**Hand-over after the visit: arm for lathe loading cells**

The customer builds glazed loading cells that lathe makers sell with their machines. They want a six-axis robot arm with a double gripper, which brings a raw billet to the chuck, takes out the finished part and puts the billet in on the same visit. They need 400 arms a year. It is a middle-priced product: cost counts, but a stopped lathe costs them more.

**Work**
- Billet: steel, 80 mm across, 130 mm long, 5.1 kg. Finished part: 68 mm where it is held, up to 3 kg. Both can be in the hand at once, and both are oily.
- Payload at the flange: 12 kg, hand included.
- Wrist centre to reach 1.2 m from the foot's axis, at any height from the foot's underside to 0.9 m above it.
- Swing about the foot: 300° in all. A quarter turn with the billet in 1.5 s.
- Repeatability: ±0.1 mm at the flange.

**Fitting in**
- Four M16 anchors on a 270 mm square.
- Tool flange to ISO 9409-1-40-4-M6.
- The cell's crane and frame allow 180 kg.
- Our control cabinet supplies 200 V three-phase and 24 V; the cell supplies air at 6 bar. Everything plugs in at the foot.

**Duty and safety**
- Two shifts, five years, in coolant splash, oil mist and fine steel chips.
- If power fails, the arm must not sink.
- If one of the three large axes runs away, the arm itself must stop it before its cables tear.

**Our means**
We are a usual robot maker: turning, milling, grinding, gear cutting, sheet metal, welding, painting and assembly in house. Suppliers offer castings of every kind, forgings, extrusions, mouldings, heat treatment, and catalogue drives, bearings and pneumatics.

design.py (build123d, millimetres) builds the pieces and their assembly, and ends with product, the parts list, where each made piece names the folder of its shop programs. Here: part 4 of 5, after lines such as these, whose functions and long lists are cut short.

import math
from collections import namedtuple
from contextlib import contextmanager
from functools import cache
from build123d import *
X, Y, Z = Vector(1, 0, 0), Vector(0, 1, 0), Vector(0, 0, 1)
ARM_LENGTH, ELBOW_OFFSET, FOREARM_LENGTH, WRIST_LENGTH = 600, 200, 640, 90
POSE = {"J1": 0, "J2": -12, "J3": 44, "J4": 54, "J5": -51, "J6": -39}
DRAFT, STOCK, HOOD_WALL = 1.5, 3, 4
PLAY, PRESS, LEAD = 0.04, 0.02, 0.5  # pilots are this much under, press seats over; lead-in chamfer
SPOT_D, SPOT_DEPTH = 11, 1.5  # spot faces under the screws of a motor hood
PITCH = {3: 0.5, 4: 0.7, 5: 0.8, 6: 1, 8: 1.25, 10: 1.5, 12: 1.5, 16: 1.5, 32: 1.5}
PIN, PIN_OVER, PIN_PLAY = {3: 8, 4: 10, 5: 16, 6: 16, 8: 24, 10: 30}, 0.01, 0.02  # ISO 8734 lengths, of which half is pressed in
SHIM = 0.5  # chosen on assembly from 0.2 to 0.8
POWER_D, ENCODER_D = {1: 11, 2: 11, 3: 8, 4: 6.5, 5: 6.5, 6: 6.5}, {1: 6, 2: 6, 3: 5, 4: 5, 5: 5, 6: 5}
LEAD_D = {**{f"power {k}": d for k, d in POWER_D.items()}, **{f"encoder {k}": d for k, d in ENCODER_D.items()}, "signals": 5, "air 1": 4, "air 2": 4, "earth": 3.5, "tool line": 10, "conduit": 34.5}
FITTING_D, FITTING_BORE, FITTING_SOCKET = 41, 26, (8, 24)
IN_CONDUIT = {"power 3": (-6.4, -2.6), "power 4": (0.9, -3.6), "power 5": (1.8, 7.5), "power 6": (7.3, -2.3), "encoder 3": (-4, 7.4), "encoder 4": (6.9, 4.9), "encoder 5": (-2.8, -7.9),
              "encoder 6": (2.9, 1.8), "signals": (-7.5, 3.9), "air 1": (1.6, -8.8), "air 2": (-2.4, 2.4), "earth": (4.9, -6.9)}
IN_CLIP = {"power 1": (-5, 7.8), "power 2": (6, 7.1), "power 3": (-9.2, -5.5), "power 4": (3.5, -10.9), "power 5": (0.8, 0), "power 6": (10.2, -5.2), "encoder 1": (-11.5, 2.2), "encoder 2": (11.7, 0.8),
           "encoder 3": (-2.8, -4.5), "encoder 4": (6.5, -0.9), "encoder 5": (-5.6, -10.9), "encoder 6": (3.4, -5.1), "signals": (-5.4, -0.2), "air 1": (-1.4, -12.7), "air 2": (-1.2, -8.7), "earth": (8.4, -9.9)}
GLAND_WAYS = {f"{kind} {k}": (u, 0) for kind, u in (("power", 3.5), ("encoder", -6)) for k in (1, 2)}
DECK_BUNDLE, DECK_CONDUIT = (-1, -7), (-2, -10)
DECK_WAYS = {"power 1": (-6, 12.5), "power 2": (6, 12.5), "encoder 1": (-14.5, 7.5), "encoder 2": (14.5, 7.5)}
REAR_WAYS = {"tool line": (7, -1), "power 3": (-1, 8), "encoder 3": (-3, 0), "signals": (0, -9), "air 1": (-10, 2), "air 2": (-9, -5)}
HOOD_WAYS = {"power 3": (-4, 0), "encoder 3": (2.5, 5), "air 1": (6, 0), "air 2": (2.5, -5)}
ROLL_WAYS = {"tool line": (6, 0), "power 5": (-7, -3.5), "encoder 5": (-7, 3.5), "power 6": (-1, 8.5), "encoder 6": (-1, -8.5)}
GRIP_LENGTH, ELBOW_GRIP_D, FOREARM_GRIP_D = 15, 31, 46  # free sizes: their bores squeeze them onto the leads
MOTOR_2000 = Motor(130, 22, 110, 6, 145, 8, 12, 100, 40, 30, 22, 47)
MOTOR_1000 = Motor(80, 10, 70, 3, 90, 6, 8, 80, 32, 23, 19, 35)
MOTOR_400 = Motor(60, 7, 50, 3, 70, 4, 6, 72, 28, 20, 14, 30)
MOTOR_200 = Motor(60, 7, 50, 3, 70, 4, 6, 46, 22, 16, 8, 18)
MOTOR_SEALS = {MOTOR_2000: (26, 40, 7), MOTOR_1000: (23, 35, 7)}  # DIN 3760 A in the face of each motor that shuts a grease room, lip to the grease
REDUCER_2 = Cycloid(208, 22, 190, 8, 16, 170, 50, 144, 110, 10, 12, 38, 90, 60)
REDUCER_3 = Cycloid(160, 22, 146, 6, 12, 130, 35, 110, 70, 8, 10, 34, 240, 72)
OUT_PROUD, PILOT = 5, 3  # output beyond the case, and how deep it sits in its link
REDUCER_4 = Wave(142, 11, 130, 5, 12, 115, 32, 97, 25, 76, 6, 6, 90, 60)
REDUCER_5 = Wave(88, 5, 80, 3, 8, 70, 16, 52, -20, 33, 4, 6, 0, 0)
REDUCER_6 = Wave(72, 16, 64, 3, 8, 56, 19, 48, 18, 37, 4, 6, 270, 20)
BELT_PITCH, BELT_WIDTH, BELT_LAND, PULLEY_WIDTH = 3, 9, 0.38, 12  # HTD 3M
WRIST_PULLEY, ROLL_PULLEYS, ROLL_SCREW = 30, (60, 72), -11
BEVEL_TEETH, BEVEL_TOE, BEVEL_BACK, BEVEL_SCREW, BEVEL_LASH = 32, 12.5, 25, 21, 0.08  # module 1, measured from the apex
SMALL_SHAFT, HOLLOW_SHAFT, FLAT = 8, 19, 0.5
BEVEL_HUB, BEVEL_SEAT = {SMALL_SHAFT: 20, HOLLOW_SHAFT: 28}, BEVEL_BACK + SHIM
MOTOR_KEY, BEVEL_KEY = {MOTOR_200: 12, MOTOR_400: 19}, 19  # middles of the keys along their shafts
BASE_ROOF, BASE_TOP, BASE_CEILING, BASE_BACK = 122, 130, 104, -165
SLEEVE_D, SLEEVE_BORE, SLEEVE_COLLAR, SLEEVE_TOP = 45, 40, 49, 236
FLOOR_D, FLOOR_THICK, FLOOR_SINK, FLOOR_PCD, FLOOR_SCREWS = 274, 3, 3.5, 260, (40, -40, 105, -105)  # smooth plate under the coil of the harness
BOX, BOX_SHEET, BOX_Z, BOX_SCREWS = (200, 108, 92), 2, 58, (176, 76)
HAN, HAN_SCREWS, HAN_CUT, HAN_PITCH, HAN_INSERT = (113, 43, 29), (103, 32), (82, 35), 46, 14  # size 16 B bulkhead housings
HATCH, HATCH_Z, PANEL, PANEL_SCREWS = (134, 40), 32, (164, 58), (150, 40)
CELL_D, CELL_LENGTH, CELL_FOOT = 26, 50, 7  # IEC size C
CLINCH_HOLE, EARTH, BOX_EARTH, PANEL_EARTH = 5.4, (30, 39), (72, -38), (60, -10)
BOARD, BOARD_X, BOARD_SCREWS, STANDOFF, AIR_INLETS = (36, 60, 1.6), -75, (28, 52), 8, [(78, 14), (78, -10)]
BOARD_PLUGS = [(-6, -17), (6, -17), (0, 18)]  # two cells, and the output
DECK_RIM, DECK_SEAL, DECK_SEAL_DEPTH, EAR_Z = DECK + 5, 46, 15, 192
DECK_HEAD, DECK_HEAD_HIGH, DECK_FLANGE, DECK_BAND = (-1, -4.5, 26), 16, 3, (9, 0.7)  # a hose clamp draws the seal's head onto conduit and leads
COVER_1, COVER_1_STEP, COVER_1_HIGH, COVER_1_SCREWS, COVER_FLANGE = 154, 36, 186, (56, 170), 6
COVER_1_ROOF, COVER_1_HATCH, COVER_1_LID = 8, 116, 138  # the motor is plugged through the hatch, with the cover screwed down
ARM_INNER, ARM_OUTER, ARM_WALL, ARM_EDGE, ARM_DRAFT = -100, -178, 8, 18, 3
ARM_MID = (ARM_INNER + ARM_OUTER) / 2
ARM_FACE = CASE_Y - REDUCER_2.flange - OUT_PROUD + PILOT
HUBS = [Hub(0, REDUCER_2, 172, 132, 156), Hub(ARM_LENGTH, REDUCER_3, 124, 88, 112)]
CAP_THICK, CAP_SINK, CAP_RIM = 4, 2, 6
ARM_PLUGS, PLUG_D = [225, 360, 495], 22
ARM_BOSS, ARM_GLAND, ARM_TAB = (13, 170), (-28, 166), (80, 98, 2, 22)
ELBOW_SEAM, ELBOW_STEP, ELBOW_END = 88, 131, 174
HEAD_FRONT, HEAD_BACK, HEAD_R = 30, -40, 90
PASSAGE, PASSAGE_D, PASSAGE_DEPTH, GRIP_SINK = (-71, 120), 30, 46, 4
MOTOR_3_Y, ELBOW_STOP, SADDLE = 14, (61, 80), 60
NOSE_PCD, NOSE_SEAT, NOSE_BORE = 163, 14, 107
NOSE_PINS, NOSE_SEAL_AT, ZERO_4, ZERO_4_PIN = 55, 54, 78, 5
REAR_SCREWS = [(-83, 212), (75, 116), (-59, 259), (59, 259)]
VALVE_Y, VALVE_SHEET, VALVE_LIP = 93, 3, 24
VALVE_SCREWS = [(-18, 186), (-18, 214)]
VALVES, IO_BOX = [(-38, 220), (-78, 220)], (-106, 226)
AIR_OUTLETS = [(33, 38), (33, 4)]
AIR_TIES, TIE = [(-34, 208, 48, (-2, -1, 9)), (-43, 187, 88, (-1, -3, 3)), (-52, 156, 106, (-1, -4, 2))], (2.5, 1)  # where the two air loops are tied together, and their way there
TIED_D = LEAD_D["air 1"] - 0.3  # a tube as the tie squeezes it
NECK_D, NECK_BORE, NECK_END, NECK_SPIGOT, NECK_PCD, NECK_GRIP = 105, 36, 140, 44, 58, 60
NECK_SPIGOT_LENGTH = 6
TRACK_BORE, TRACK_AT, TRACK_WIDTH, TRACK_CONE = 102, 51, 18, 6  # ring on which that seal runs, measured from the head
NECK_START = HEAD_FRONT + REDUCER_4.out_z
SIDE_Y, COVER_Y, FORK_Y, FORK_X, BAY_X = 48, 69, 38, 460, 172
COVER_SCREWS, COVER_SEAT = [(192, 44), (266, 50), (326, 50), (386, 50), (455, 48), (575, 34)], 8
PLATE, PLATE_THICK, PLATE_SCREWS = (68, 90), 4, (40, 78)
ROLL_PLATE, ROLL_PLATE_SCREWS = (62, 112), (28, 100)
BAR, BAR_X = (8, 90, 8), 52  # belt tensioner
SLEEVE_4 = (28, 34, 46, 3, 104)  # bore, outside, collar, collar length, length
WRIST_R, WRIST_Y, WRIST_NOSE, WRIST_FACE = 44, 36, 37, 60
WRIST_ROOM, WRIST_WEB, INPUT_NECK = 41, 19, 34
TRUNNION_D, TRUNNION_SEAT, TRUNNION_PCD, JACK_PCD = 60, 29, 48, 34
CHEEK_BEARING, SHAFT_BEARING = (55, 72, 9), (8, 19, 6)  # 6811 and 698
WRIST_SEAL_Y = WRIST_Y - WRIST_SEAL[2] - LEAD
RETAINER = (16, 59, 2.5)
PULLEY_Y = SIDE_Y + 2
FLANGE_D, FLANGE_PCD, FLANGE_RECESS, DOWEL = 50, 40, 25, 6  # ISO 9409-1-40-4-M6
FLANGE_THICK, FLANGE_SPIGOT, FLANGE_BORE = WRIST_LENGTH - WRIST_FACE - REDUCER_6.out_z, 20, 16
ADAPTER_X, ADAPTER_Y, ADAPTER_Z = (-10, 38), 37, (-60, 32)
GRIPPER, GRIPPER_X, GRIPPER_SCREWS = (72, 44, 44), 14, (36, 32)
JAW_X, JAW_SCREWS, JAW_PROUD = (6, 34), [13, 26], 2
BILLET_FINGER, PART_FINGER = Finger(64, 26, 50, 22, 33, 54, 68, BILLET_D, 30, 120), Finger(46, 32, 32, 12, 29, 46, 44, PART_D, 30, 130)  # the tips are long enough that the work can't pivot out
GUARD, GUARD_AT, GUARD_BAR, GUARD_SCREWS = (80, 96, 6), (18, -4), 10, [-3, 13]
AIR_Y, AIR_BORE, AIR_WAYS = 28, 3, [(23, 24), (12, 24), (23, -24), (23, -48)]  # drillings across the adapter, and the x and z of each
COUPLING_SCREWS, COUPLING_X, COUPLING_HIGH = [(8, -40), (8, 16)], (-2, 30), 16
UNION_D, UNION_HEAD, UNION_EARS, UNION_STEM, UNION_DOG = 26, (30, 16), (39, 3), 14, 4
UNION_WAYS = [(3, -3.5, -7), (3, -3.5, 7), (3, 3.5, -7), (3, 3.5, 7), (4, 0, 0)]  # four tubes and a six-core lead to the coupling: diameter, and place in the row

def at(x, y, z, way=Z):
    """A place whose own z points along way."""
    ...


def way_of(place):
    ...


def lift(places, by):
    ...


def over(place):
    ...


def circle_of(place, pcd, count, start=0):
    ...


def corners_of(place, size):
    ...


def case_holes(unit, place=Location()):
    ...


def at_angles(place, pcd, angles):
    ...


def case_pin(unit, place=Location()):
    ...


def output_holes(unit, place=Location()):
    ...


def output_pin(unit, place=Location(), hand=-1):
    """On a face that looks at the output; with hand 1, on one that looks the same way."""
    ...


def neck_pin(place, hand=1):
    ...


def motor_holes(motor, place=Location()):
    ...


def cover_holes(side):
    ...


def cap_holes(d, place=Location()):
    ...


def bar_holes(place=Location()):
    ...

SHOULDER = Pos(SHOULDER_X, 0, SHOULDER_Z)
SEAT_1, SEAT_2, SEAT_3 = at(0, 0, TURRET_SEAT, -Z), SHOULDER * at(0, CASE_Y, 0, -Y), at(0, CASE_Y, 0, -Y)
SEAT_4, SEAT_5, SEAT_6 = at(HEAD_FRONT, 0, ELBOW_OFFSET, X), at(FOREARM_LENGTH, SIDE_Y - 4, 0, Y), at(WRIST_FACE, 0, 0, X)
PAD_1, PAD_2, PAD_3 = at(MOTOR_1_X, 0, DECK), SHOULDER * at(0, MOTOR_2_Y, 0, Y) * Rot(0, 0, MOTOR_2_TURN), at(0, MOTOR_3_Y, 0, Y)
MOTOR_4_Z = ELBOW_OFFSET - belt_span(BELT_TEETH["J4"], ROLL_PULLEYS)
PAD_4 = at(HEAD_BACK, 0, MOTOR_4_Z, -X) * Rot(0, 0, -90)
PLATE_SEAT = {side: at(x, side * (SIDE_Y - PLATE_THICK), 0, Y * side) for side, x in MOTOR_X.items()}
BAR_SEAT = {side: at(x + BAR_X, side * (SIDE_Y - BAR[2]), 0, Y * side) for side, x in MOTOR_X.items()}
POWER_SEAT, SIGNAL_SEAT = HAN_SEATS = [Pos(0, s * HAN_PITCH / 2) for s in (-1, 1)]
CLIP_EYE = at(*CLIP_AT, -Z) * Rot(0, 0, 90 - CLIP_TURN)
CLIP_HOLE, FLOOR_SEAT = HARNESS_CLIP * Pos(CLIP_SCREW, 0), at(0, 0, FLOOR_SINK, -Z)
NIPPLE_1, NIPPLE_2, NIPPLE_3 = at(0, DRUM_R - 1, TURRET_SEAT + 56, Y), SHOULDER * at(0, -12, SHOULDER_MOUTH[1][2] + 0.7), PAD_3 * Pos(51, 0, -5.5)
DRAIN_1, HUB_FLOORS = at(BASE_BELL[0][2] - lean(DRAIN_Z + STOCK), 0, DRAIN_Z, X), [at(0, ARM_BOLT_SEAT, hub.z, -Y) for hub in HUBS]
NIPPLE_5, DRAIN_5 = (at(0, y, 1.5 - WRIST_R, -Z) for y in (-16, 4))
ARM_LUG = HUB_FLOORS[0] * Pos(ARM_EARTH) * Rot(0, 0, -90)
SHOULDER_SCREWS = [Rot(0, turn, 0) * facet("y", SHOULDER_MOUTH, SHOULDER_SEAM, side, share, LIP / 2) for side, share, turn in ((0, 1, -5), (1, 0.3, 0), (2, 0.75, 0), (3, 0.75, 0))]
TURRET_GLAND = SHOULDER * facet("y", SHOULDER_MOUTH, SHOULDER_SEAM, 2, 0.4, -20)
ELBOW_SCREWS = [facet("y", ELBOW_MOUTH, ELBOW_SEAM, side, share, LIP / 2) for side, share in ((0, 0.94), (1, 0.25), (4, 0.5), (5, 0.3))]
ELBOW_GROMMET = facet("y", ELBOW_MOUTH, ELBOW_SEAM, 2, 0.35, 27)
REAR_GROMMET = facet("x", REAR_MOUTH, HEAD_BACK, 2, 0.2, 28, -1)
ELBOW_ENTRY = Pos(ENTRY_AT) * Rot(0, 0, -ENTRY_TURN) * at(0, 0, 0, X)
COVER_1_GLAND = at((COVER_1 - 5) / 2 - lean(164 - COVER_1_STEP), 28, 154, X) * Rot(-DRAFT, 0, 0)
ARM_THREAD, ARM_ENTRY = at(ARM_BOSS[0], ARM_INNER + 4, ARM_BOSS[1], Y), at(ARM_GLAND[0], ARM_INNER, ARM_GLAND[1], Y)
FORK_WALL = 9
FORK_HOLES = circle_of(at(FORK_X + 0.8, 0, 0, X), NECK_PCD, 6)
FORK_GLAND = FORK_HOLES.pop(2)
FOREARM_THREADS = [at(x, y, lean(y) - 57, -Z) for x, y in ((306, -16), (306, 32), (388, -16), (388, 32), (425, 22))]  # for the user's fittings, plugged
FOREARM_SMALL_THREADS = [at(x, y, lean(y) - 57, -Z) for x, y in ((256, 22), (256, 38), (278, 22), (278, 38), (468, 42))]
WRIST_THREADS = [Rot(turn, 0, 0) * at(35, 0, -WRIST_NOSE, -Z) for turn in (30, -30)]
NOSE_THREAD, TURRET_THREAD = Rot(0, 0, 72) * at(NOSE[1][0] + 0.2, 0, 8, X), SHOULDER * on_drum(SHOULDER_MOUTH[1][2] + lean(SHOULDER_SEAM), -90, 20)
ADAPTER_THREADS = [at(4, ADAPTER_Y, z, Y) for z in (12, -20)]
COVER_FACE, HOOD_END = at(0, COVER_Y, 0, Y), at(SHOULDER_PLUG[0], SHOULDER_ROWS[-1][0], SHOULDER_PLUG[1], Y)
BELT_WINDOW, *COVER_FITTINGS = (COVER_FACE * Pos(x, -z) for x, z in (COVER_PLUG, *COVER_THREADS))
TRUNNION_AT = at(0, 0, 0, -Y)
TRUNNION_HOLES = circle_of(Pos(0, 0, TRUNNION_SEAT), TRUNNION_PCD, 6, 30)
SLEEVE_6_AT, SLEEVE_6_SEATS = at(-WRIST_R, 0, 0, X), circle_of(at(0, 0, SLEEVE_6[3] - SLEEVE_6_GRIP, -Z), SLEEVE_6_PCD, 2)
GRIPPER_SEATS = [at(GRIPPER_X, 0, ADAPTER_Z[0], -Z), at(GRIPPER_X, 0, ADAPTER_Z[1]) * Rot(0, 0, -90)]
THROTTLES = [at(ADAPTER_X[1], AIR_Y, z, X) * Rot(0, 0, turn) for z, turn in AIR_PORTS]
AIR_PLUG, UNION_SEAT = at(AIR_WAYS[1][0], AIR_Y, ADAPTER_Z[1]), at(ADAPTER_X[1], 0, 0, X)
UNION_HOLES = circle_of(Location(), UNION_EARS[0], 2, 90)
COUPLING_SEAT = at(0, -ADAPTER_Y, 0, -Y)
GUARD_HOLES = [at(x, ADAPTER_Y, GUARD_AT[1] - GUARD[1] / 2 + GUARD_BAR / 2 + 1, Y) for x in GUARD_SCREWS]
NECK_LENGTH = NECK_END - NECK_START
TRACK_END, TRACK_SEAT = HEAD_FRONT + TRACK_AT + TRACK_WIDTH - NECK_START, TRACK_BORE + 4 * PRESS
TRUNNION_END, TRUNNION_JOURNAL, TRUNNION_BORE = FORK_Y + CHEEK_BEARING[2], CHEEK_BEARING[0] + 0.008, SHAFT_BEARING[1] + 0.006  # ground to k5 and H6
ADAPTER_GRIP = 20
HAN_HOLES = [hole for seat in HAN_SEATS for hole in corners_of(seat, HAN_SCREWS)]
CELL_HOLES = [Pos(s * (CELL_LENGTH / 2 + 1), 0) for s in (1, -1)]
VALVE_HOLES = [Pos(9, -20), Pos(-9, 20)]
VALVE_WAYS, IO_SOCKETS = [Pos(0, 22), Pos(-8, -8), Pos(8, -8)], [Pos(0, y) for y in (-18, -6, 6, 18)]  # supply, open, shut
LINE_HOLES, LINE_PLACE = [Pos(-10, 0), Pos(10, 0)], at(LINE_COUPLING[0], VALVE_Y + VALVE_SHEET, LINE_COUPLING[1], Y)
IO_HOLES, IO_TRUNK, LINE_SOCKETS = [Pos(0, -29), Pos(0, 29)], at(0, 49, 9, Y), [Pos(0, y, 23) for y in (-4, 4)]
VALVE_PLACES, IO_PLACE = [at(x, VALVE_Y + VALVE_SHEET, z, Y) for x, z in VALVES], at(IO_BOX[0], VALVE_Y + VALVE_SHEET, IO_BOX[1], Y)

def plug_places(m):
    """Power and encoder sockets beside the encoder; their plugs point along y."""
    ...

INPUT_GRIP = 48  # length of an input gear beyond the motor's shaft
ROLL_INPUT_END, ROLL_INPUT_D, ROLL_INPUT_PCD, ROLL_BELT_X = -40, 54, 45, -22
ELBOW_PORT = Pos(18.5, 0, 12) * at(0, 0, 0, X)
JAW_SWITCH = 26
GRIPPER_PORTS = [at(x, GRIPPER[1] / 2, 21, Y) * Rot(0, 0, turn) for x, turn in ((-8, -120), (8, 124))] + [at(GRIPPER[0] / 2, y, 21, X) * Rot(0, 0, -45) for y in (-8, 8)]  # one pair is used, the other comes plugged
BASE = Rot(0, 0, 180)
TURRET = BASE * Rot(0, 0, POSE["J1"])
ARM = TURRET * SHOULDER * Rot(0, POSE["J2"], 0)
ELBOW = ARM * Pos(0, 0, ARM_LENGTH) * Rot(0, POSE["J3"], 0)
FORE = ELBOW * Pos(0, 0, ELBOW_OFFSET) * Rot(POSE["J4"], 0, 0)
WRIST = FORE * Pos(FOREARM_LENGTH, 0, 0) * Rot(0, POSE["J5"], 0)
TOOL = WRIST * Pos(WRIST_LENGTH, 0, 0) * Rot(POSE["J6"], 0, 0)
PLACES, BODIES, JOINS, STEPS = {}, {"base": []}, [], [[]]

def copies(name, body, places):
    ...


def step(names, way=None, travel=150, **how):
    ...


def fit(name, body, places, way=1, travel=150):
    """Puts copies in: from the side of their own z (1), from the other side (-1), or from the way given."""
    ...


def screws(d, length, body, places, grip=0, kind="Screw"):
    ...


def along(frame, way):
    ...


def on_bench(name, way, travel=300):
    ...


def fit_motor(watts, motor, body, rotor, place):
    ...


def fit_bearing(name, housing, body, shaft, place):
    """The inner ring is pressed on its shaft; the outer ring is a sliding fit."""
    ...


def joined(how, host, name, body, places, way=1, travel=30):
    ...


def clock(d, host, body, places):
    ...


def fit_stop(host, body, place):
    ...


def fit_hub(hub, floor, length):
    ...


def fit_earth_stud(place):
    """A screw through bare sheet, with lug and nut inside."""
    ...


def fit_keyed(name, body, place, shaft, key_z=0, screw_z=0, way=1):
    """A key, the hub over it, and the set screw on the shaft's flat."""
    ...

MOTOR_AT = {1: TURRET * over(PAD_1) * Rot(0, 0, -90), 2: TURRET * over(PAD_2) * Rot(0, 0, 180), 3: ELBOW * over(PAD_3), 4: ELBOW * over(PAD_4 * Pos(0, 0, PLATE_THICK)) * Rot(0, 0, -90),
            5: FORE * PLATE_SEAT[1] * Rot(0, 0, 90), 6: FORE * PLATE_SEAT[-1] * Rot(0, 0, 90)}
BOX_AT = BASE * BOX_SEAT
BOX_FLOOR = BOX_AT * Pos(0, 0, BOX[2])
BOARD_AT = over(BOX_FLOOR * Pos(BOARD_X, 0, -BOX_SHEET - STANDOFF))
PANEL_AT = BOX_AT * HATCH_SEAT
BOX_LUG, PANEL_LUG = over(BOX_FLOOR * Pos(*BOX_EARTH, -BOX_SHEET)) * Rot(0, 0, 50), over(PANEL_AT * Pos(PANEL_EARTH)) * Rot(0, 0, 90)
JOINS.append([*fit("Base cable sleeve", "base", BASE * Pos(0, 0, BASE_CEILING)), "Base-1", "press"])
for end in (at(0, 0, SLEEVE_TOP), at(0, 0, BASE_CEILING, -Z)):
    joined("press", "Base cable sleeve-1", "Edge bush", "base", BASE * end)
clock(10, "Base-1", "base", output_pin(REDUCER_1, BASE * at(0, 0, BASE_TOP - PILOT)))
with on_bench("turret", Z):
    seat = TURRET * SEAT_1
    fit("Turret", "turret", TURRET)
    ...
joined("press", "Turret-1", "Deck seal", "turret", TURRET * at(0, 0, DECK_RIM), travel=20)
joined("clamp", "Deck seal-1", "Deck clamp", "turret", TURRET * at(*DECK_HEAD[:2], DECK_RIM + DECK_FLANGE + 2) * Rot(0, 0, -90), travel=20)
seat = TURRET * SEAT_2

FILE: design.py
screws(8, 30, "turret", case_holes(REDUCER_2, seat), REDUCER_2.flange - 9)
fit("Grease nipple", "turret", TURRET * NIPPLE_2)
screws(5, 10, "turret", [TURRET * TURRET_THREAD], -1)
fit("Large motor O-ring", "turret", TURRET * PAD_2 * Pos(0, 0, -0.8))
fit_motor(2000, MOTOR_2000, "turret", "J2 rotor", MOTOR_AT[2])
screws(8, 25, "turret", motor_holes(MOTOR_2000, TURRET * PAD_2), MOTOR_2000.flange)
screws(6, 60, "J2 rotor", [MOTOR_AT[2]], MOTOR_2000.reach + INPUT_GRIP)
with on_bench("upper arm", way_of(seat)):
    fit("Upper arm", "upper arm", ARM)
    fit("Arm O-ring", "upper arm", [ARM * at(0, ARM_FACE - PILOT - 0.8, hub.z, Y) for hub in HUBS])
    screws(10, 10, "upper arm", [ARM * ARM_THREAD], kind="Set screw")
    for hub in HUBS:
        clock(hub.reducer.out_screw, "Upper arm-1", "upper arm", output_pin(hub.reducer, ARM * at(0, ARM_FACE - PILOT, hub.z, Y)))
fit_hub(HUBS[0], HUB_FLOORS[0], 35)
fit("Earth lug", "upper arm", ARM * ARM_LUG)
screws(5, 10, "upper arm", [ARM * ARM_LUG], 1)

# Elbow: J3 like J2; J4 by a belt and a hollow strain wave unit
with on_bench("elbow", along(ELBOW, Y)):
    seat = ELBOW * SEAT_3
    fit("Elbow housing", "elbow", ELBOW)
    fit_stop("Elbow housing-1", "elbow", seat * Pos(ELBOW_STOP))
    clock(6, "Elbow housing-1", "elbow", case_pin(REDUCER_3, seat))
    round_pin, relieved_pin = circle_of(ELBOW * SEAT_4, NOSE_PCD, 2, NOSE_PINS)  # the nose has no pilot
    joined("press", "Elbow housing-1", "Dowel 5x16", "elbow", round_pin * Pos(0, 0, -PIN[5] / 2))
    clock(5, "Elbow housing-1", "elbow", case_pin(REDUCER_4, ELBOW * SEAT_4) + [relieved_pin])
    fit("J3 O-ring", "elbow", seat * Pos(0, 0, 0.8))
    step(copies("J3 reducer case", "elbow", seat) + copies("J3 reducer output", "upper arm", ARM * Pos(0, 0, ARM_LENGTH) * SEAT_3) + copies("J3 input gear", "J3 rotor", MOTOR_AT[3]), way_of(seat))
    screws(6, 30, "elbow", case_holes(REDUCER_3, seat), REDUCER_3.flange - 7)
    fit("Grease nipple", "elbow", ELBOW * NIPPLE_3)
    fit("Small motor O-ring", "elbow", ELBOW * PAD_3 * Pos(0, 0, -0.6))
    fit_motor(1000, MOTOR_1000, "elbow", "J3 rotor", MOTOR_AT[3])
    screws(6, 20, "elbow", motor_holes(MOTOR_1000, ELBOW * PAD_3), MOTOR_1000.flange)
    screws(6, 60, "J3 rotor", [MOTOR_AT[3]], MOTOR_1000.reach + INPUT_GRIP)
    seat = ELBOW * SEAT_4
    step(copies("J4 reducer case", "elbow", seat) + copies("J4 reducer output", "forearm", FORE * at(HEAD_FRONT, 0, 0, X)) + copies("J4 wave generator", "J4 input", seat), way_of(seat))
    screws(5, 20, "elbow", case_holes(REDUCER_4, seat), REDUCER_4.flange)
    pulley = ELBOW * at(ROLL_BELT_X, 0, ELBOW_OFFSET, X)
    fit("Roll pulley", "J4 input", pulley, -1)
    screws(4, 25, "J4 input", circle_of(over(pulley), ROLL_INPUT_PCD, 6), PULLEY_WIDTH / 2)
    reach = ROLL_BELT_X - HEAD_BACK + PLATE_THICK
    # The belt hangs on the large pulley; the motor's unflanged pulley enters it slack, and a spring balance draws the motor out to tension it
    step(copies("Roll belt", "elbow", ELBOW * at(ROLL_BELT_X, 0, MOTOR_4_Z, X) * Rot(0, 0, 90)), in_place="wound")
    with on_bench("J4 motor", along(ELBOW, -X)):
        fit("Roll motor plate", "elbow", ELBOW * PAD_4)
        fit_motor(400, MOTOR_400, "elbow", "J4 rotor", MOTOR_AT[4])
        screws(4, 10, "elbow", motor_holes(MOTOR_400, over(MOTOR_AT[4])), MOTOR_400.flange)
        fit_keyed("Roll motor pulley", "J4 rotor", MOTOR_AT[4] * Pos(0, 0, reach), MOTOR_400.shaft, MOTOR_KEY[MOTOR_400] - reach, ROLL_SCREW)
    screws(4, 12, "elbow", corners_of(ELBOW * PAD_4, ROLL_PLATE_SCREWS), PLATE_THICK)
fit_hub(HUBS[1], HUB_FLOORS[1], 30)

# Forearm
neck = FORE * at(NECK_START, 0, 0, X)
fit("Roll cable sleeve", "forearm", over(neck * Pos(0, 0, SLEEVE_4[3])), -1)
with on_bench("neck", way_of(neck)):
    fit("Forearm neck", "forearm", neck)
    joined("press", "Forearm neck-1", "Seal track", "forearm", neck * Pos(0, 0, TRACK_END - TRACK_WIDTH), -1, 60)
    clock(6, "Forearm neck-1", "forearm", output_pin(REDUCER_4, over(neck)))
    clock(6, "Forearm neck-1", "forearm", neck_pin(neck * Pos(0, 0, NECK_LENGTH)))
screws(6, 70, "forearm", output_holes(REDUCER_4, neck), NECK_GRIP)
with on_bench("nose", way_of(neck)):
    fit("Elbow nose", "elbow", ELBOW * SEAT_4)
    screws(4, 4, "elbow", [ELBOW * SEAT_4 * NOSE_THREAD], kind="Set screw")
    joined("press", "Elbow nose-1", "Neck seal", "elbow", ELBOW * SEAT_4 * Pos(0, 0, NOSE_SEAL_AT + LEAD), -1, 100)
screws(5, 25, "elbow", circle_of(ELBOW * SEAT_4, NOSE_PCD, 4, 10), NOSE_SEAT)
fit("Forearm", "forearm", FORE, way_of(neck))
fit("Screw M6x45", "forearm", circle_of(FORE * at(BAY_X, 0, 0, X), NECK_PCD, 6), travel=FOREARM_LENGTH)
FOREARM_GRIP = FORE * at(NECK_END + NECK_SPIGOT_LENGTH + GRIP_LENGTH, 0, 0, X)
joined("press", "Forearm-1", "Forearm cable grip", "forearm", FOREARM_GRIP)
fit("Tool line gland", "forearm", FORE * FORK_GLAND, travel=30)
joined("snap", "Forearm-1", "Fork plug", "forearm", [FORE * over(hole) for hole in lift(FORK_HOLES, -FORK_WALL - 1.8)], travel=20)
screws(6, 6, "forearm", [FORE * hole for hole in FOREARM_THREADS], kind="Set screw")
screws(4, 4, "forearm", [FORE * hole for hole in FOREARM_SMALL_THREADS], kind="Set screw")

# J5: a short strain wave unit in one cheek, and in the other a cartridge of trunnion, bearings and bevel shaft, screwed on from outside
seat, trunnion = FORE * SEAT_5, WRIST * TRUNNION_AT
clock(3, "Forearm-1", "forearm", case_pin(REDUCER_5, seat))
with on_bench("wrist", way_of(neck)):
    fit("Wrist housing", "wrist", WRIST)
    for side in (1, -1):
        joined("press", "Wrist housing-1", "Wrist seal", "wrist", WRIST * at(0, side * WRIST_SEAL_Y, 0, Y * side))
    clock(4, "Wrist housing-1", "wrist", output_pin(REDUCER_5, WRIST * at(0, SEAT_5.position.Y + REDUCER_5.out_z, 0, Y)))
    clock(3, "Wrist housing-1", "wrist", case_pin(REDUCER_6, WRIST * SEAT_6))
    for hole in WRIST_THREADS:
        screws(4, 4, "wrist", [WRIST * hole], kind="Set screw")
    fit("Grease nipple", "wrist", WRIST * NIPPLE_5)
    fit("Drain plug", "wrist", WRIST * DRAIN_5)
step(copies("J5 reducer case", "forearm", seat) + copies("J5 reducer output", "wrist", WRIST * Pos(-FOREARM_LENGTH, 0, 0) * SEAT_5) + copies("J5 wave generator", "J5 input", seat), way_of(seat))
screws(3, 8, "forearm", case_holes(REDUCER_5, seat), REDUCER_5.flange - 3)
screws(4, 12, "wrist", output_holes(REDUCER_5, trunnion), -WRIST_WEB)
joined("press", "Forearm-1", "Bearing cup", "forearm", FORE * Pos(FOREARM_LENGTH, 0, 0) * TRUNNION_AT)  # the outer ring floats in it; the reducer locates the wrist

with on_bench("trunnion", way_of(trunnion)):
    fit("Trunnion", "wrist", trunnion)
    fit_bearing("Cheek bearing", "forearm", "wrist", "Trunnion-1", trunnion * Pos(0, 0, FORK_Y))
    with on_bench("bevel shaft", way_of(trunnion), 60):  # the shaft stands on the anvil, and a sleeve presses each bearing on by its inner ring
        fit("Bevel shaft", "J6 shaft", trunnion)
        fit_bearing("Shaft bearing", "wrist", "J6 shaft", "Bevel shaft-1", trunnion * Pos(0, 0, BEVEL_SEAT))
        fit("Bearing spacer", "wrist", trunnion * Pos(0, 0, BEVEL_SEAT + SHAFT_BEARING[2]))
        fit_bearing("Shaft bearing", "wrist", "J6 shaft", "Bevel shaft-1", trunnion * Pos(0, 0, TRUNNION_END - SHIM - SHAFT_BEARING[2]))
    fit("Small gear shim", "J6 shaft", trunnion * Pos(0, 0, BEVEL_BACK), -1)
    fit_keyed("Bevel gear", "J6 shaft", trunnion, SMALL_SHAFT, BEVEL_KEY, BEVEL_SCREW, -1)
    fit("Bearing shim", "wrist", trunnion * Pos(0, 0, TRUNNION_END - SHIM))
end = trunnion * Pos(0, 0, TRUNNION_END)
fit("Bearing retainer", "wrist", end)
screws(3, 30, "wrist", [end * hole for hole in TRUNNION_HOLES], RETAINER[2] - PLAY - TRUNNION_SEAT, kind="Flat screw")
fit("Shaft spacer", "J6 shaft", end)

# J6: the second bevel gear on the hollow input of the last strain wave unit; a sleeve leads the tool line through both
seat, mesh = WRIST * SEAT_6, Rot(0, 0, 180 / BEVEL_TEETH)
with on_bench("J6 reducer", way_of(seat)):
    step(copies("J6 reducer case", "wrist", seat) + copies("J6 reducer output", "flange", TOOL * Pos(-WRIST_LENGTH, 0, 0) * SEAT_6) + copies("J6 wave generator", "J6 input", seat * mesh))
    bevel = WRIST * at(0, 0, 0, X) * mesh
    fit("Large gear shim", "J6 input", bevel * Pos(0, 0, BEVEL_BACK), -1)
    joined("press", "J6 wave generator-1", "Hollow bevel gear", "J6 input", bevel, -1)  # the thrust of its teeth keeps it against the shoulder
screws(3, 20, "wrist", case_holes(REDUCER_6, seat), REDUCER_6.flange - 3)
joined("press", "Wrist housing-1", "Wrist cable sleeve", "wrist", WRIST * SLEEVE_6_AT, -1, 150)
screws(3, 8, "wrist", [WRIST * SLEEVE_6_AT * hole for hole in SLEEVE_6_SEATS])
flange = TOOL * at(-FLANGE_THICK, 0, 0, X)
with on_bench("tool flange", way_of(flange)):
    fit("Tool flange", "flange", flange)
    clock(3, "Tool flange-1", "flange", output_pin(REDUCER_6, over(flange)))
screws(4, 16, "flange", output_holes(REDUCER_6, flange), FLANGE_THICK - 4.5)

# Wrist motors on their sliding plates, belts and side covers
for side, rotor, driven, belt, number in ((1, "J5 rotor", "J5 input", "Bend belt", 5), (-1, "J6 rotor", "J6 shaft", "Twist belt", 6)):
    plate, bar = FORE * PLATE_SEAT[side], FORE * BAR_SEAT[side]
    belt_plane = Pos(0, 0, PULLEY_Y + PULLEY_WIDTH / 2 - SIDE_Y + PLATE_THICK)
    with on_bench(f"J{number} motor", way_of(plate)):
        fit("Wrist motor plate", "forearm", plate)
        fit_motor(200, MOTOR_200, "forearm", rotor, MOTOR_AT[number])
        screws(4, 10, "forearm", motor_holes(MOTOR_200, over(plate)), MOTOR_200.flange)
        fit_keyed("Wrist pulley", rotor, MOTOR_AT[number] * belt_plane, SMALL_SHAFT)
    pulley = FORE * SEAT_5 * belt_plane if side > 0 else trunnion * Pos(0, 0, PULLEY_Y + PULLEY_WIDTH / 2)
    fit_keyed("Wrist pulley", driven, pulley, SMALL_SHAFT)
    step(copies(belt, "forearm", plate * belt_plane), in_place="wound")
    with on_bench(f"J{number} tensioner", way_of(plate)):
        fit("Tension bar", "forearm", bar)
        fit("Lock nut", "forearm", bar * at(BAR[0] / 2, 0, BAR[2] / 2, X))
        fit("Tension screw", "forearm", bar * at(PLATE[0] / 2 + 30 - BAR_X, 0, BAR[2] / 2, X))
    screws(4, 16, "forearm", bar_holes(bar), BAR[2])
    screws(4, 12, "forearm", corners_of(plate, PLATE_SCREWS), PLATE_THICK)
for side, cover in ((1, "Bend belt cover"), (-1, "Twist belt cover")):
    fit(cover, "forearm", FORE, along(FORE, Y * side))
    screws(4, 16, "forearm", [FORE * hole for hole in cover_holes(side)], COVER_SEAT)
joined("snap", "Bend belt cover-1", "Belt window plug", "forearm", FORE * BELT_WINDOW)
screws(4, 4, "forearm", [FORE * hole for hole in COVER_FITTINGS], kind="Set screw")

# Connector box with the encoder batteries
fit("Earth lug", "base", BOX_AT * Pos(EARTH))
screws(5, 10, "base", [BOX_AT * Pos(EARTH)], 1)
fit("Box pillar", "base", corners_of(BOX_AT, BOX_SCREWS))
with on_bench("connector box", way_of(BOX_AT)):
    fit("Connector box", "base", BOX_AT)
    for holes in ([BOX_FLOOR * hole for hole in HAN_HOLES], corners_of(PANEL_AT, PANEL_SCREWS)):
        JOINS += [[nut, "Connector box-1", "press"] for nut in fit("Clinch nut", "base", [over(hole) for hole in lift(holes, -BOX_SHEET)], travel=20)]
    fit("Standoff", "base", lift(corners_of(BOARD_AT, BOARD_SCREWS), -STANDOFF))
    screws(3, 5, "base", corners_of(BOX_FLOOR * Pos(BOARD_X, 0), BOARD_SCREWS))
    fit("Battery board", "base", BOARD_AT)
    screws(3, 5, "base", corners_of(BOARD_AT, BOARD_SCREWS), BOARD[2])
    fit_earth_stud(BOX_LUG)
    fit("Power connector", "base", BOX_FLOOR * POWER_SEAT)
    fit("Signal connector", "base", BOX_FLOOR * SIGNAL_SEAT)
    screws(4, 10, "base", [BOX_FLOOR * hole for hole in HAN_HOLES], 4)
    fit("Air inlet", "base", [BOX_FLOOR * Pos(inlet) for inlet in AIR_INLETS])
    fit("Air inlet nut", "base", [over(BOX_FLOOR * Pos(*inlet, -BOX_SHEET)) for inlet in AIR_INLETS])
screws(5, 10, "base", corners_of(BOX_FLOOR, BOX_SCREWS))
with on_bench("battery panel", Z, 45):
    fit("Battery panel", "base", PANEL_AT)
    fit_earth_stud(PANEL_LUG)
    clips = fit("Cell clip", "base", [over(PANEL_AT) * hole for hole in CELL_HOLES])
    screws(4, 8, "base", [PANEL_AT * hole for hole in CELL_HOLES], BOX_SHEET)
    for s, clip in zip((1, -1), clips):
        JOINS.append([*fit("Lithium cell", "base", PANEL_AT * at(s, 0, -CELL_FOOT - CELL_D / 2, X * s), -Z), clip, "snap"])
screws(4, 8, "base", corners_of(PANEL_AT, PANEL_SCREWS), BOX_SHEET)

# Glands, caps and hoods. The harness is laid in finished, with its plugs; glands, grommets and conduit are slit and close round it
fit("Base floor", "base", BASE * FLOOR_SEAT, travel=20)
screws(4, 10, "base", at_angles(BASE * FLOOR_SEAT, FLOOR_PCD, FLOOR_SCREWS), FLOOR_THICK - PLAY / 2, kind="Flat screw")
fit("Cable gland", "turret", TURRET * TURRET_GLAND, travel=30)
fit("Conduit gland", "upper arm", ARM * ARM_ENTRY, travel=60)
JOINS += [[plug, "Upper arm-1", "snap"] for plug in fit("Core plug", "upper arm", [ARM * at(0, ARM_INNER, z, Y) for z in ARM_PLUGS], travel=20)]
for hub, name in zip(HUBS, ("Shoulder cap", "Elbow cap")):
    cap = ARM * at(0, ARM_OUTER + CAP_SINK, hub.z, -Y)
    fit(name, "upper arm", cap)
    screws(4, 10, "upper arm", cap_holes(hub.cap, cap), CAP_THICK)
ARM_EXIT = cap * Pos(0, 0, CAP_THICK)
fit("Conduit gland", "upper arm", ARM_EXIT)
fit("Turret motor cover", "turret", TURRET * PAD_1, travel=220)
screws(5, 16, "turret", corners_of(TURRET * PAD_1, COVER_1_SCREWS), COVER_FLANGE)
fit("Cable gland", "turret", TURRET * PAD_1 * COVER_1_GLAND, travel=20)
lid = TURRET * PAD_1 * Pos(0, 0, COVER_1_HIGH)
fit("Motor cover lid", "turret", lid, travel=20)
screws(4, 10, "turret", cap_holes(COVER_1_LID, lid), CAP_THICK, kind="Button screw")  # the conduit slides over them
fit("Shoulder hood", "turret", TURRET * SHOULDER, along(TURRET, Y), 220)
joined("snap", "Shoulder hood-1", "Hood plug", "turret", TURRET * SHOULDER * HOOD_END)
HOOD_PORTS = [at(x, ELBOW_END, z, Y) * Rot(0, 0, 165) for x, z in AIR_OUTLETS]
HOOD_SOCKETS = [at(x, ELBOW_END - HOOD_WALL, z, -Y) * Rot(0, 0, 150) for x, z in AIR_OUTLETS]
with on_bench("elbow hood", along(ELBOW, Y), 220):
    fit("Elbow hood", "elbow", ELBOW)
    fit("Air outlet", "elbow", [ELBOW * port for port in HOOD_PORTS])
    fit("Air socket", "elbow", [ELBOW * port for port in HOOD_SOCKETS])
for body, frame, holes in (("turret", TURRET * SHOULDER, SHOULDER_SCREWS), ("elbow", ELBOW, ELBOW_SCREWS)):
    for hole in holes:
        screws(5, 12, body, [frame * hole], -SPOT_DEPTH, kind="Button screw")
joined("press", "Elbow housing-1", "Elbow cable grip", "elbow", ELBOW * at(HEAD_BACK + GRIP_SINK, *PASSAGE, -X))  # with J4 on its gauge pin and the loop untwisted
fit("Rear cover", "elbow", ELBOW, along(ELBOW, -X), 200)
screws(5, 16, "elbow", [ELBOW * at(HEAD_BACK, y, z, -X) for y, z in REAR_SCREWS], COVER_FLANGE)
fit("Conduit gland", "elbow", ELBOW * ELBOW_ENTRY, travel=20)
joined("snap", "Elbow hood-1", "Hood grommet", "elbow", ELBOW * ELBOW_GROMMET, travel=20)
joined("snap", "Rear cover-1", "Rear grommet", "elbow", ELBOW * REAR_GROMMET, travel=20)

# Valves
fit("Valve bracket", "elbow", ELBOW, along(ELBOW, Y))
screws(6, 12, "elbow", [ELBOW * at(x, VALVE_Y, z, Y) for x, z in VALVE_SCREWS], VALVE_SHEET)
for place in VALVE_PLACES:
    step(copies("Valve body", "elbow", ELBOW * place) + copies("Valve coil", "elbow", ELBOW * place), along(ELBOW, Y))
    screws(3, 20, "elbow", [ELBOW * place * hole for hole in VALVE_HOLES], 17)
fit("Signal box", "elbow", ELBOW * IO_PLACE)
screws(3, 20, "elbow", [ELBOW * IO_PLACE * hole for hole in IO_HOLES], 17)
VALVE_PORTS = [place * way * Pos(0, 0, 17) * Rot(0, 0, turn) for place in VALVE_PLACES for way, turn in zip(VALVE_WAYS, (90, -90, -90))]
fit("Air elbow", "elbow", [ELBOW * port for port in VALVE_PORTS])
fit("Line coupling", "elbow", ELBOW * LINE_PLACE)
screws(3, 20, "elbow", [ELBOW * LINE_PLACE * hole for hole in LINE_HOLES], 17)
TIE_PLACES = [ELBOW * Location(Plane((x, y, z), x_dir=X - Vector(way) * way[0] / Vector(way).length ** 2, z_dir=way)) for x, y, z, way in AIR_TIES]
step(copies("Cable tie", "elbow", TIE_PLACES), in_place="tied")

# Double gripper
JOINS.append([*fit("Dowel", "flange", TOOL * at(-DOWEL, FLANGE_PCD / 2, 0, X)), "Tool flange-1", "press"])
fit("Gripper adapter", "flange", TOOL, along(TOOL, X))
screws(6, 30, "flange", circle_of(TOOL * at(ADAPTER_GRIP, 0, 0, X), FLANGE_PCD, 4, 45))
screws(4, 4, "flange", [TOOL * AIR_PLUG], kind="Set screw")
screws(4, 8, "flange", [TOOL * hole for hole in ADAPTER_THREADS])
step(copies("Union housing", "flange", TOOL * UNION_SEAT) + copies("Union stem", "wrist", WRIST * Pos(WRIST_LENGTH, 0, 0) * UNION_SEAT), along(TOOL, X), 70)
screws(3, 8, "flange", [TOOL * UNION_SEAT * hole for hole in UNION_HOLES], UNION_EARS[1])
JAWS = {}
USED_PORTS = [GRIPPER_PORTS[2:], GRIPPER_PORTS[:2]]
for seat, name, ports in zip(GRIPPER_SEATS, ("Billet", "Part"), USED_PORTS):
    sides = {f"{name.lower()} jaw {k + 1}": TOOL * seat * Rot(0, 0, 180 * k) for k in range(2)}
    names = copies("Gripper body", "flange", TOOL * seat)
    for jaw, place in sides.items():
        JAWS[jaw] = (place, names[0], *copies("Gripper jaw", jaw, place))
    step(names + [JAWS[jaw][2] for jaw in sides], way_of(TOOL * seat))
    screws(5, 30, "flange", corners_of(TOOL * seat, GRIPPER_SCREWS), 22)
    fit("Gripper elbow", "flange", [TOOL * seat * port for port in ports], travel=30)
    for jaw, place in sides.items():
        fit(f"{name} finger", jaw, place * Pos(0, 0, GRIPPER[2] + JAW_PROUD))
        screws(5, 16, jaw, [place * Pos(x, 0) for x in JAW_SCREWS], GRIPPER[2] + JAW_PROUD + 6)
fit("Air throttle", "flange", [TOOL * port for port in THROTTLES], travel=30)
fit("Tool coupling", "flange", TOOL * COUPLING_SEAT)
screws(4, 25, "flange", [TOOL * COUPLING_SEAT * Pos(screw) for screw in COUPLING_SCREWS], COUPLING_HIGH)
fit("Gripper guard", "flange", TOOL, along(TOOL, Y))
screws(4, 12, "flange", [TOOL * hole for hole in GUARD_HOLES], GUARD[2])
fit("Billet", "billet jaw 1", TOOL * GRIPPER_SEATS[0] * Pos(0, 0, GRIPPER[2] + JAW_PROUD + BILLET_FINGER.high - BILLET_FINGER.grip))


# ======== Cables and air lines

def via(body, frame, *points):
    """Stations of a cable in a link's frame: x, y, z, and a direction where it is fixed."""
    return [(body, (frame * Pos(*p[:3])).position, along(frame, p[3]) if len(p) > 3 else None) for p in points]


def thru(body, place, *heights, off=(0, 0), way=None):
    """Stations on the axis of a plug, gland or bore."""
    way = way or math.copysign(1, heights[-1] - heights[0])
    return via(body, place, *[(*off, h, Z * way) for h in heights])


def plugged(body, number, motor, kind):
    return thru(body, MOTOR_AT[number] * plug_places(motor)[kind == "encoder"], 0.16 * motor.square, way=-1)


def lead(d, finish, *runs):
    spots = sum(runs, [])
    ways = [way if way is not None else (spots[k + 1][1] - p).normalized() + (p - spots[k - 1][1]).normalized() for k, (_, p, way) in enumerate(spots)]
    CABLES.append({"d": d, "finish": finish, "through": [[body, p, way.normalized()] for (body, p, _), way in zip(spots, ways)]})


def stretch(name, *runs):
    """One stretch of a lead of the harness."""
    lead(LEAD_D[name], COLOURS[name.split()[0]], *runs)


def bundled(body, frame, spot, across, middle):
    """Stations of a lead that keeps its spot in a bundle along this middle line; across is the x of the bundle's first section."""
    points, last = [], None
    for *p, way in middle:
        way = Vector(way).normalized()
        if last is not None:
            across = across - (last + way) * across.dot(way) / (1 + last.dot(way))
        points.append((*Plane(tuple(p), x_dir=across, z_dir=way).from_local_coords(spot), way))
        last = way
    return via(body, frame, *points)


def in_base(name):
    """From the lead's connector through the clip, round the coil and up the sleeve to the deck seal."""
    spot = DECK_WAYS.get(name) or tuple(Vector(DECK_BUNDLE) + Vector(IN_CONDUIT[name]))[:2]
    clip = [(*(CLIP_EYE * Pos(0, y)).position, along(CLIP_EYE, -Y)) for y in (10, -10)]
    return (thru("base", BOX_FLOOR, -HAN_INSERT, off=TERMINALS[name], way=-1) + bundled("base", BASE, IN_CLIP[name], X, (clip + BASE_COIL)[::-1])[::-1]
            + thru("turret", TURRET, SLEEVE_TOP - 10, DECK_RIM + DECK_FLANGE, off=spot))


def in_rear_cover(name, *further):
    """From the conduit's end through the head and its grip, and as much further as the lead stays in the bundle."""
    return bundled("elbow", ELBOW, IN_CONDUIT[name], Z, [(*(ELBOW_ENTRY * Pos(0, 0, FITTING_SOCKET[0])).position, -way_of(ELBOW_ENTRY)), *REAR_RUN, *further])


def round_rear_cover(name, *before):
    """Round the loop and into the sleeve of J4, where the bundle has turned by the loop's share of the joint's angle."""
    across = along(Rot(LOOP_SHARE * POSE["J4"], 0, 0), Y)
    return via("elbow", ELBOW, *REAR_BRANCHES[name]) + bundled("elbow", ELBOW, ROLL_WAYS[name], across, [*before, *REAR_LOOP, (-34, 0, ELBOW_OFFSET, X)][::-1])[::-1]


def across_rear_cover(name):
    """Along the cover's floor and round the back of the J4 motor, under the loop, to the grommet."""
    return in_rear_cover(name, *REAR_FLOOR) + via("elbow", ELBOW, *REAR_BRANCHES[name]) + thru("elbow", REAR_EXIT, -2, 2, off=REAR_WAYS[name])


CABLES = []
BLACK, ORANGE, GREEN, BLUE, YELLOW = "black rubber", "#d9651a plastic", "#2c7a3f plastic", "#6f86d6 plastic", "#d8cf3a plastic"
COLOURS = {"power": ORANGE, "encoder": GREEN, "signals": YELLOW, "air": BLUE, "earth": "#9fc42f plastic", "conduit": BLACK, "tool": BLACK}
REAR_EXIT, HOOD_ENTRY = ELBOW * REAR_GROMMET, ELBOW * ELBOW_GROMMET
# Between the clip and the deck seal 950 of harness lie free, most of it in a coil that winds up and opens; J1 twists it by 180 degrees a metre at most
BASE_COIL = [(-5, -99, 31, (9, 0, -1)), (70, -70, 26, X + Y), (99, 0, 26, Y), (70, 70, 26, Y - X), (-10, 98, 26, -X), (-90, 78, 26, (-2, -1, 0)), (-130, 20, 26, -Y), (-85, -32, 27, (6, -1, 0)),
             (-20, -26, 45, (4, 2, 3)), (0, 0, BASE_CEILING + 4, Z)]
REAR_RUN = [(-8, *PASSAGE, -X), (HEAD_BACK + GRIP_SINK, *PASSAGE, -X)]
REAR_FLOOR = [(-65, -73, 117, (-6, 1, -1)), (-150, -37, 112, (-4, 3, 0)), (-169, -1, 111, (0, 11, -1)), (-148, 34, 109, (9, 4, -1)), (-123, 36, 108, (11, -1, 0))]
# The leads of J5 and J6 and the tool line are rated for 360 degrees a metre each way. All five lie free for 730 at least, in one greased loop in the rear cover and along the axis of J4.
# They are laid untwisted and gripped with J4 on its gauge pin, in the middle of its range
REAR_LOOP = [(-83, -46, 223, (5, 2, 9)), (-64, -19, 252, (1, 3, 1)), (-58, 43, 233, (0, 3, -4)), (-66, 55, 183, (-5, 0, -9)),
             (-136, 45, 152, (-9, -4, 2)), (-161, 13, 166, (-1, -7, 3)), (-144, -25, 189, (8, -5, 5)), (-87, -20, 211, (8, 6, 1))]
LOOP_RISE, LOOP_SHARE = (-99, -55, 186, (1, 2, 11)), 0.75  # where the four motor leads gather below the loop; share of the free length that lies behind the sleeve
# Where each lead runs by itself in the rear cover
REAR_BRANCHES = {"tool line": [(-72, 32, 147, (-2, -5, 7)), (-91, 2, 167, (-4, -7, 1)), (-100, -36, 191, (1, -6, 9))],
                 "power 5": [(-79, -59, 135)], "encoder 5": [(-72, -74, 128)], "power 6": [(-84, -65, 139)], "encoder 6": [(-80, -54, 149)],
                 "power 4": [(-106, -47, 134), (-138, -10, 163), (-149, 13, 156)], "encoder 4": [(-87, -43, 141), (-138, -32, 162)],
                 "power 3": [(-74, 38, 116)], "encoder 3": [(-83, 26, 99)], "signals": [(-92, 39, 120)], "air 1": [(-82, 42, 107)], "air 2": [(-101, 39, 113)]}
TERMINALS = {"power 1": (-28, -20), "power 2": (-16, -26), "power 3": (6, -18), "power 4": (24, -18), "power 5": (6, -29), "power 6": (18, -29), "earth": (36, -16),
             **{f"encoder {k}": (10 * k - 40, 12) for k in ENCODER_D}, "signals": (30, 12), "air 1": AIR_INLETS[0], "air 2": AIR_INLETS[1]}

# The leads of J3 to J6, the tool signals, two air tubes and the arm's earth lie loose in base and upper arm, and in conduit outside them.
# Its loop behind the shoulder is 1140 long, of which J2 takes 850 at 155 degrees; to keep bends of 104 radius it goes round the J1 motor and stands out behind the hood
# It crosses the upper arm's plane ahead of the elbow, in the sector that J3 never brings over the arm
stretch("conduit", thru("turret", TURRET, DECK_RIM + DECK_FLANGE, DECK_RIM + DECK_HEAD_HIGH, off=DECK_CONDUIT),
        via("turret", TURRET, (-7, -13, 309), (-47, -68, 451), (-148, -79, 485), (-233, -61, 422), (-230, 3, 336), (-158, 85, 325), (-43, 89, 398), (4, 61, 459), (80, 9, 570)),
        thru("upper arm", ARM * ARM_ENTRY, *FITTING_SOCKET[::-1]))
stretch("conduit", thru("upper arm", ARM_EXIT, *FITTING_SOCKET),
        via("elbow", ELBOW, (42, -293, 12), (122, -316, 69), (172, -255, 133), (158, -157, 146)), thru("elbow", ELBOW * ELBOW_ENTRY, *FITTING_SOCKET[::-1]))
for name, spot in IN_CONDUIT.items():
    stretch(name, in_base(name))
    entry = thru("upper arm", ARM * over(ARM_ENTRY), -FITTING_SOCKET[0], 4, off=spot)
    if name == "earth":
        stretch(name, entry, via("upper arm", ARM, (ARM_GLAND[0], ARM_MID, 110, -Z), (20, -132, 58)), via("upper arm", ARM * ARM_LUG, (-16, 0, 2.6, X)))
    else:
        stretch(name, entry, thru("upper arm", ARM * at(ARM_GLAND[0], ARM_MID, ARM_GLAND[1]), 36, off=spot, way=1), thru("upper arm", ARM * at(0, ARM_MID, ARM_LENGTH), -36, off=spot, way=1),
                thru("upper arm", ARM_EXIT, -5, FITTING_SOCKET[0], off=spot))

# Protective earth of base, box and panel
stretch("earth", thru("base", BOX_FLOOR, -HAN_INSERT, off=(36, -22), way=-1), via("base", BOX_AT, (14, -2, 46), (-4, 26, 14)), via("base", BOX_AT * Pos(EARTH), (-16, 0, 2.6, X)))
stretch("earth", thru("base", BOX_FLOOR, -HAN_INSERT, off=(30, -36), way=-1), via("base", BOX_FLOOR, (33, -22, -30), (46, -12, -16)), via("base", BOX_LUG, (-16, 0, 2.6, X)))
stretch("earth", thru("base", BOX_FLOOR, -HAN_INSERT, off=(36, -29), way=-1), via("base", BOX_AT, (46, -16, 34), (56, 14, 10), (60, 36, 8, Y)), via("base", PANEL_LUG, (-16, 0, 2.6, X)))

# Motors
OVER_DECK = {"power 1": [(3, 18, 321), (12, 27, 384)], "power 2": [(14, 20, 298), (44, 41, 323)], "encoder 1": [(-6, 14, 342), (-3, 20, 394)], "encoder 2": [(25, 18, 308), (35, 33, 328)]}

for kind, s in (("power", 1), ("encoder", -1)):
    one, two, three = (f"{kind} {k}" for k in (1, 2, 3))
    stretch(one, in_base(one), thru("turret", TURRET, DECK_RIM + DECK_HEAD_HIGH, off=DECK_WAYS[one], way=1), via("turret", TURRET, *OVER_DECK[one]),
            thru("turret", TURRET * PAD_1 * COVER_1_GLAND, 16, -4, off=GLAND_WAYS[one]), via("turret", TURRET, *[(-64, 0, 405, -Y), (-65, -24, 405, -Y)] * (s < 0)), plugged("turret", 1, MOTOR_2000, kind))
    stretch(two, in_base(two), thru("turret", TURRET, DECK_RIM + DECK_HEAD_HIGH, off=DECK_WAYS[two], way=1), via("turret", TURRET, *OVER_DECK[two]),
            thru("turret", TURRET * TURRET_GLAND, 18, -6, off=GLAND_WAYS[two]), via("turret", MOTOR_AT[2], (8 * s + 8, 76 - 4 * s, -68, -Z), (30 * s - 15, 77, -120 + 8 * s, -Z)), plugged("turret", 2, MOTOR_2000, kind))
    lead(LEAD_D[three], BLACK, across_rear_cover(three), via("elbow", ELBOW, (-53, 114 + 8 * s, 116 - 3 * s), (-32, 141 + 9 * s, 153), (3 - 2 * s, 127 + 7 * s, 153 + 4 * s)), thru("elbow", HOOD_ENTRY, 4, -6, off=HOOD_WAYS[three]), plugged("elbow", 3, MOTOR_1000, kind))
    stretch(f"{kind} 4", in_rear_cover(f"{kind} 4"), via("elbow", ELBOW, *REAR_BRANCHES[f"{kind} 4"]), plugged("elbow", 4, MOTOR_400, kind))
    for number, side in ((5, 1), (6, -1)):
        name = f"{kind} {number}"
        way = [(232, 28, -36 * s, X), (283, 24, -28 * s), (307, -4, -17 * s - 4)] * (side > 0)
        stretch(name, in_rear_cover(name), round_rear_cover(name, LOOP_RISE), thru("forearm", FOREARM_GRIP, -GRIP_LENGTH, 0, off=ROLL_WAYS[name]), via("forearm", FORE, *way), plugged("forearm", number, MOTOR_200, kind))

# Air: each tube runs to an outlet on the elbow hood, and from there in an open loop to its valve
for k, (name, finish, bow) in enumerate((("air 1", BLUE, (-14, 196, 27)), ("air 2", "#30323a plastic", (-18, 198, 4)))):
    stretch(name, across_rear_cover(name), via("elbow", ELBOW, (-45, 104 + 4 * k, 108), (-14, 109 + 4 * k, 115)), thru("elbow", HOOD_ENTRY, 4, -6, off=HOOD_WAYS[name]),
            via("elbow", ELBOW, (-4 * k, 124, 66), (-8 - 4 * k, 153, 58 - 16 * k)), thru("elbow", ELBOW * HOOD_SOCKETS[k] * ELBOW_PORT, 0, way=-1))
    lead(4, finish, thru("elbow", ELBOW * HOOD_PORTS[k] * ELBOW_PORT, 0, way=1), via("elbow", ELBOW, bow), *(thru("elbow", tie, 0, off=((0.5 - k) * TIED_D, 0), way=1) for tie in TIE_PLACES),
         thru("elbow", ELBOW * VALVE_PORTS[3 * k] * ELBOW_PORT, 20, 0))

# Signal box: trunk, valve coils and jaw switches
SIGNAL = [ELBOW * IO_PLACE * place for place in lift(IO_SOCKETS, 25)]
stretch("signals", across_rear_cover("signals"), via("elbow", ELBOW, (-84, 98, 130)), thru("elbow", ELBOW * IO_PLACE * IO_TRUNK, 0, way=-1))
for k, (x, z) in enumerate(VALVES):
    lead(3.5, YELLOW, thru("elbow", SIGNAL[k + 2], 0, way=1), via("elbow", ELBOW, (-88, 150, 256), (x + 12, 134, 292 - 8 * k), (x + 26, 136, 255), (x + 15, 138, 205)), thru("elbow", ELBOW * VALVE_PLACES[k] * Pos(7, 44), 22, way=-1))
    lead(3.5, YELLOW, thru("elbow", SIGNAL[k], 0, way=1), via("elbow", ELBOW, (-82, 140, 257 - 10 * k)), thru("elbow", ELBOW * LINE_PLACE * LINE_SOCKETS[k], 0, way=-1))

# Tool line: four 3 mm tubes and six signal cores, loose in a braided sleeve, round the loop and through J4, the forearm and the hollow wrist to the union's stem, so that J6 doesn't twist it.
# It is clamped in the fork's wall and lies between the cheeks as a loose S 290 long, which J5 only bends, and of which it takes 280 at 135 degrees
stretch("tool line", thru("elbow", ELBOW * LINE_PLACE * at(0, 8, 9, Y), 0, way=1), via("elbow", ELBOW, (-58, 121, 228), (-58, 130, 188), (-62, 121, 142)), thru("elbow", REAR_EXIT, 6, -HOOD_WALL, off=REAR_WAYS["tool line"]),
        round_rear_cover("tool line"),
        thru("forearm", FOREARM_GRIP, -GRIP_LENGTH, 0, off=ROLL_WAYS["tool line"]), via("forearm", FORE, (230, 16, 37, X), (280, 19, 29), (312, 2, 27), (354, -14, 35, X)), thru("forearm", FORE * FORK_GLAND, -14, 18),
        via("forearm", FORE, (532, -13, 47), (556, 0, 39), (562, 14, 15), (539, 9, -37), (552, -4, -61), (582, -8, -65)), thru("wrist", WRIST * at(0, 0, 0, X), 4 - WRIST_R, WRIST_LENGTH))
for d, u, v in UNION_WAYS:
    x, y = ADAPTER_X[1] + UNION_HEAD[1] / 2 + u, -ADAPTER_Y - COUPLING_HIGH / 2 - u
    lead(d, BLACK, via("flange", TOOL, (x, -UNION_HEAD[0] / 2, v, -Y), (x, y + x - COUPLING_X[1], v, -Y), (COUPLING_X[1], y, v, -X)))
for k, port in enumerate(VALVE_PORTS[2:0:-1] + VALVE_PORTS[5:3:-1]):
    end = LINE_PLACE * at(9 - 6 * k, -8, 6, -Y)
    lead(4, BLUE, thru("elbow", ELBOW * port * ELBOW_PORT, 0, 27), via("elbow", ELBOW, ((port.position.X + end.position.X) / 2, 113, 288)), thru("elbow", ELBOW * end, 0, way=-1))
TUBE_WAYS = [([(51, -3, -31), (58, -9, -48)], [(48, -6, -47), (51, -21, -49), (58, -26, -57)]), ([(49, 45, 65), (48, 40, 77), (48, 27, 79)], [])]  # from the throttles to each gripper
for seat, ports, throttles in zip(GRIPPER_SEATS, USED_PORTS, (THROTTLES[2:], THROTTLES[:2])):
    up = way_of(seat).Z
    for port, throttle, way in zip(ports, throttles, TUBE_WAYS[up > 0]):
        lead(4, BLACK, thru("flange", TOOL * throttle * ELBOW_PORT, 0, way=1), via("flange", TOOL, *way), thru("flange", TOOL * seat * port * ELBOW_PORT, 0, way=-1))
    for s in (1, -1):  # jaw switches
        switch = seat * at(s * JAW_SWITCH, GRIPPER[1] / 2 + 4, 8, Y)
        lead(2, BLACK, thru("flange", TOOL * switch, 0, way=1), via("flange", TOOL, (GRIPPER_X + 4 * s + 26 * (up > 0), -ADAPTER_Y - 6, switch.position.Z + 4 * up)),
             via("flange", TOOL, (GRIPPER_X + 4 * s, -ADAPTER_Y - 8, AIR_WAYS[0 if up > 0 else -1][1] + 7 * up, Z * -up)))

# Encoder batteries
for s in (1, -1):
    lead(2, "#c0281e plastic", via("base", PANEL_AT, (s * (CELL_LENGTH + 1), 7, -CELL_FOOT - CELL_D / 2, X * s), (s * 60, 12, -30), (s * 40 - 12, 16, -42)), thru("base", BOARD_AT * Pos(BOARD_PLUGS[s > 0]), BOARD[2], way=-1))
lead(3, "#c0281e plastic", thru("base", BOARD_AT * Pos(BOARD_PLUGS[2]), BOARD[2], way=1), via("base", BOX_FLOOR, (-52, -12, -32)), thru("base", BOX_FLOOR, -14, off=(-36, -6), way=1))


# ======== Parts list

def made(material, finish):
    return {"material": material, "finish": finish}


def bought(name, material, finish, grams, *threads, **more):
    return {"bought": name, "material": material, "finish": finish, "grams": grams, **({"threads": sum(threads, [])} if threads else {}), **more}


def thread(d, places, depth, male=False, pitch=None):
    return [{"male": male, "d": d, "pitch": pitch or PITCH[d], "from": place.position, "to": (place * Pos(0, 0, -depth)).position} for place in places]


def stud(d, length, pitch=None):
    return thread(d, [Location()], length, True, pitch)


def motor_pieces(watts, m, torque, top_rpm, grams):
    name = f"AC servo motor 200 V {watts} W, {torque} N m, {top_rpm} rpm at most, {m.square} flange, with 24 V brake, absolute encoder and keyed plugs; shaft {m.shaft} x {m.reach} to order"
    name += ", with fkm oil seal" * (m in MOTOR_SEALS)
    return {f"Motor {watts} W stator": bought(name, "aluminium", "black paint", round(0.55 * grams)),
            f"Motor {watts} W rotor": bought(name, "steel", "bright steel", round(0.25 * grams), *([thread(6, [Pos(0, 0, m.reach)], 16)] if m.shaft > 14 else [])),
            f"Motor {watts} W brake": bought(name, "steel", "dark grey paint", round(0.16 * grams)),
            f"Motor {watts} W encoder": bought(name, "PBT-GF30", "#c0281e plastic", round(0.03 * grams)),
            f"Motor {watts} W plug": bought(name, "PBT-GF30", "black plastic", round(0.005 * grams)),
            **({f"Motor {watts} W shaft seal": bought(name, "rubber", "black rubber", 8)} if m in MOTOR_SEALS else {})}


def cycloid_pieces(axis, u, name, finish, grams, inner, *threads):
    return {f"{axis} reducer case": bought(name, "alloy steel", finish, round(0.38 * grams)),
            f"{axis} reducer output": bought(name, "bearing steel", "blackened steel", round(0.57 * grams), thread(u.out_screw, output_holes(u, Pos(0, 0, u.flange + OUT_PROUD)), 2 * u.out_screw)),
            f"{axis} {inner}": bought(name, "alloy steel", "bright steel", round(0.05 * grams), *threads),
            f"{axis} O-ring": {"bought": f"ORING {u.body}x2"}}
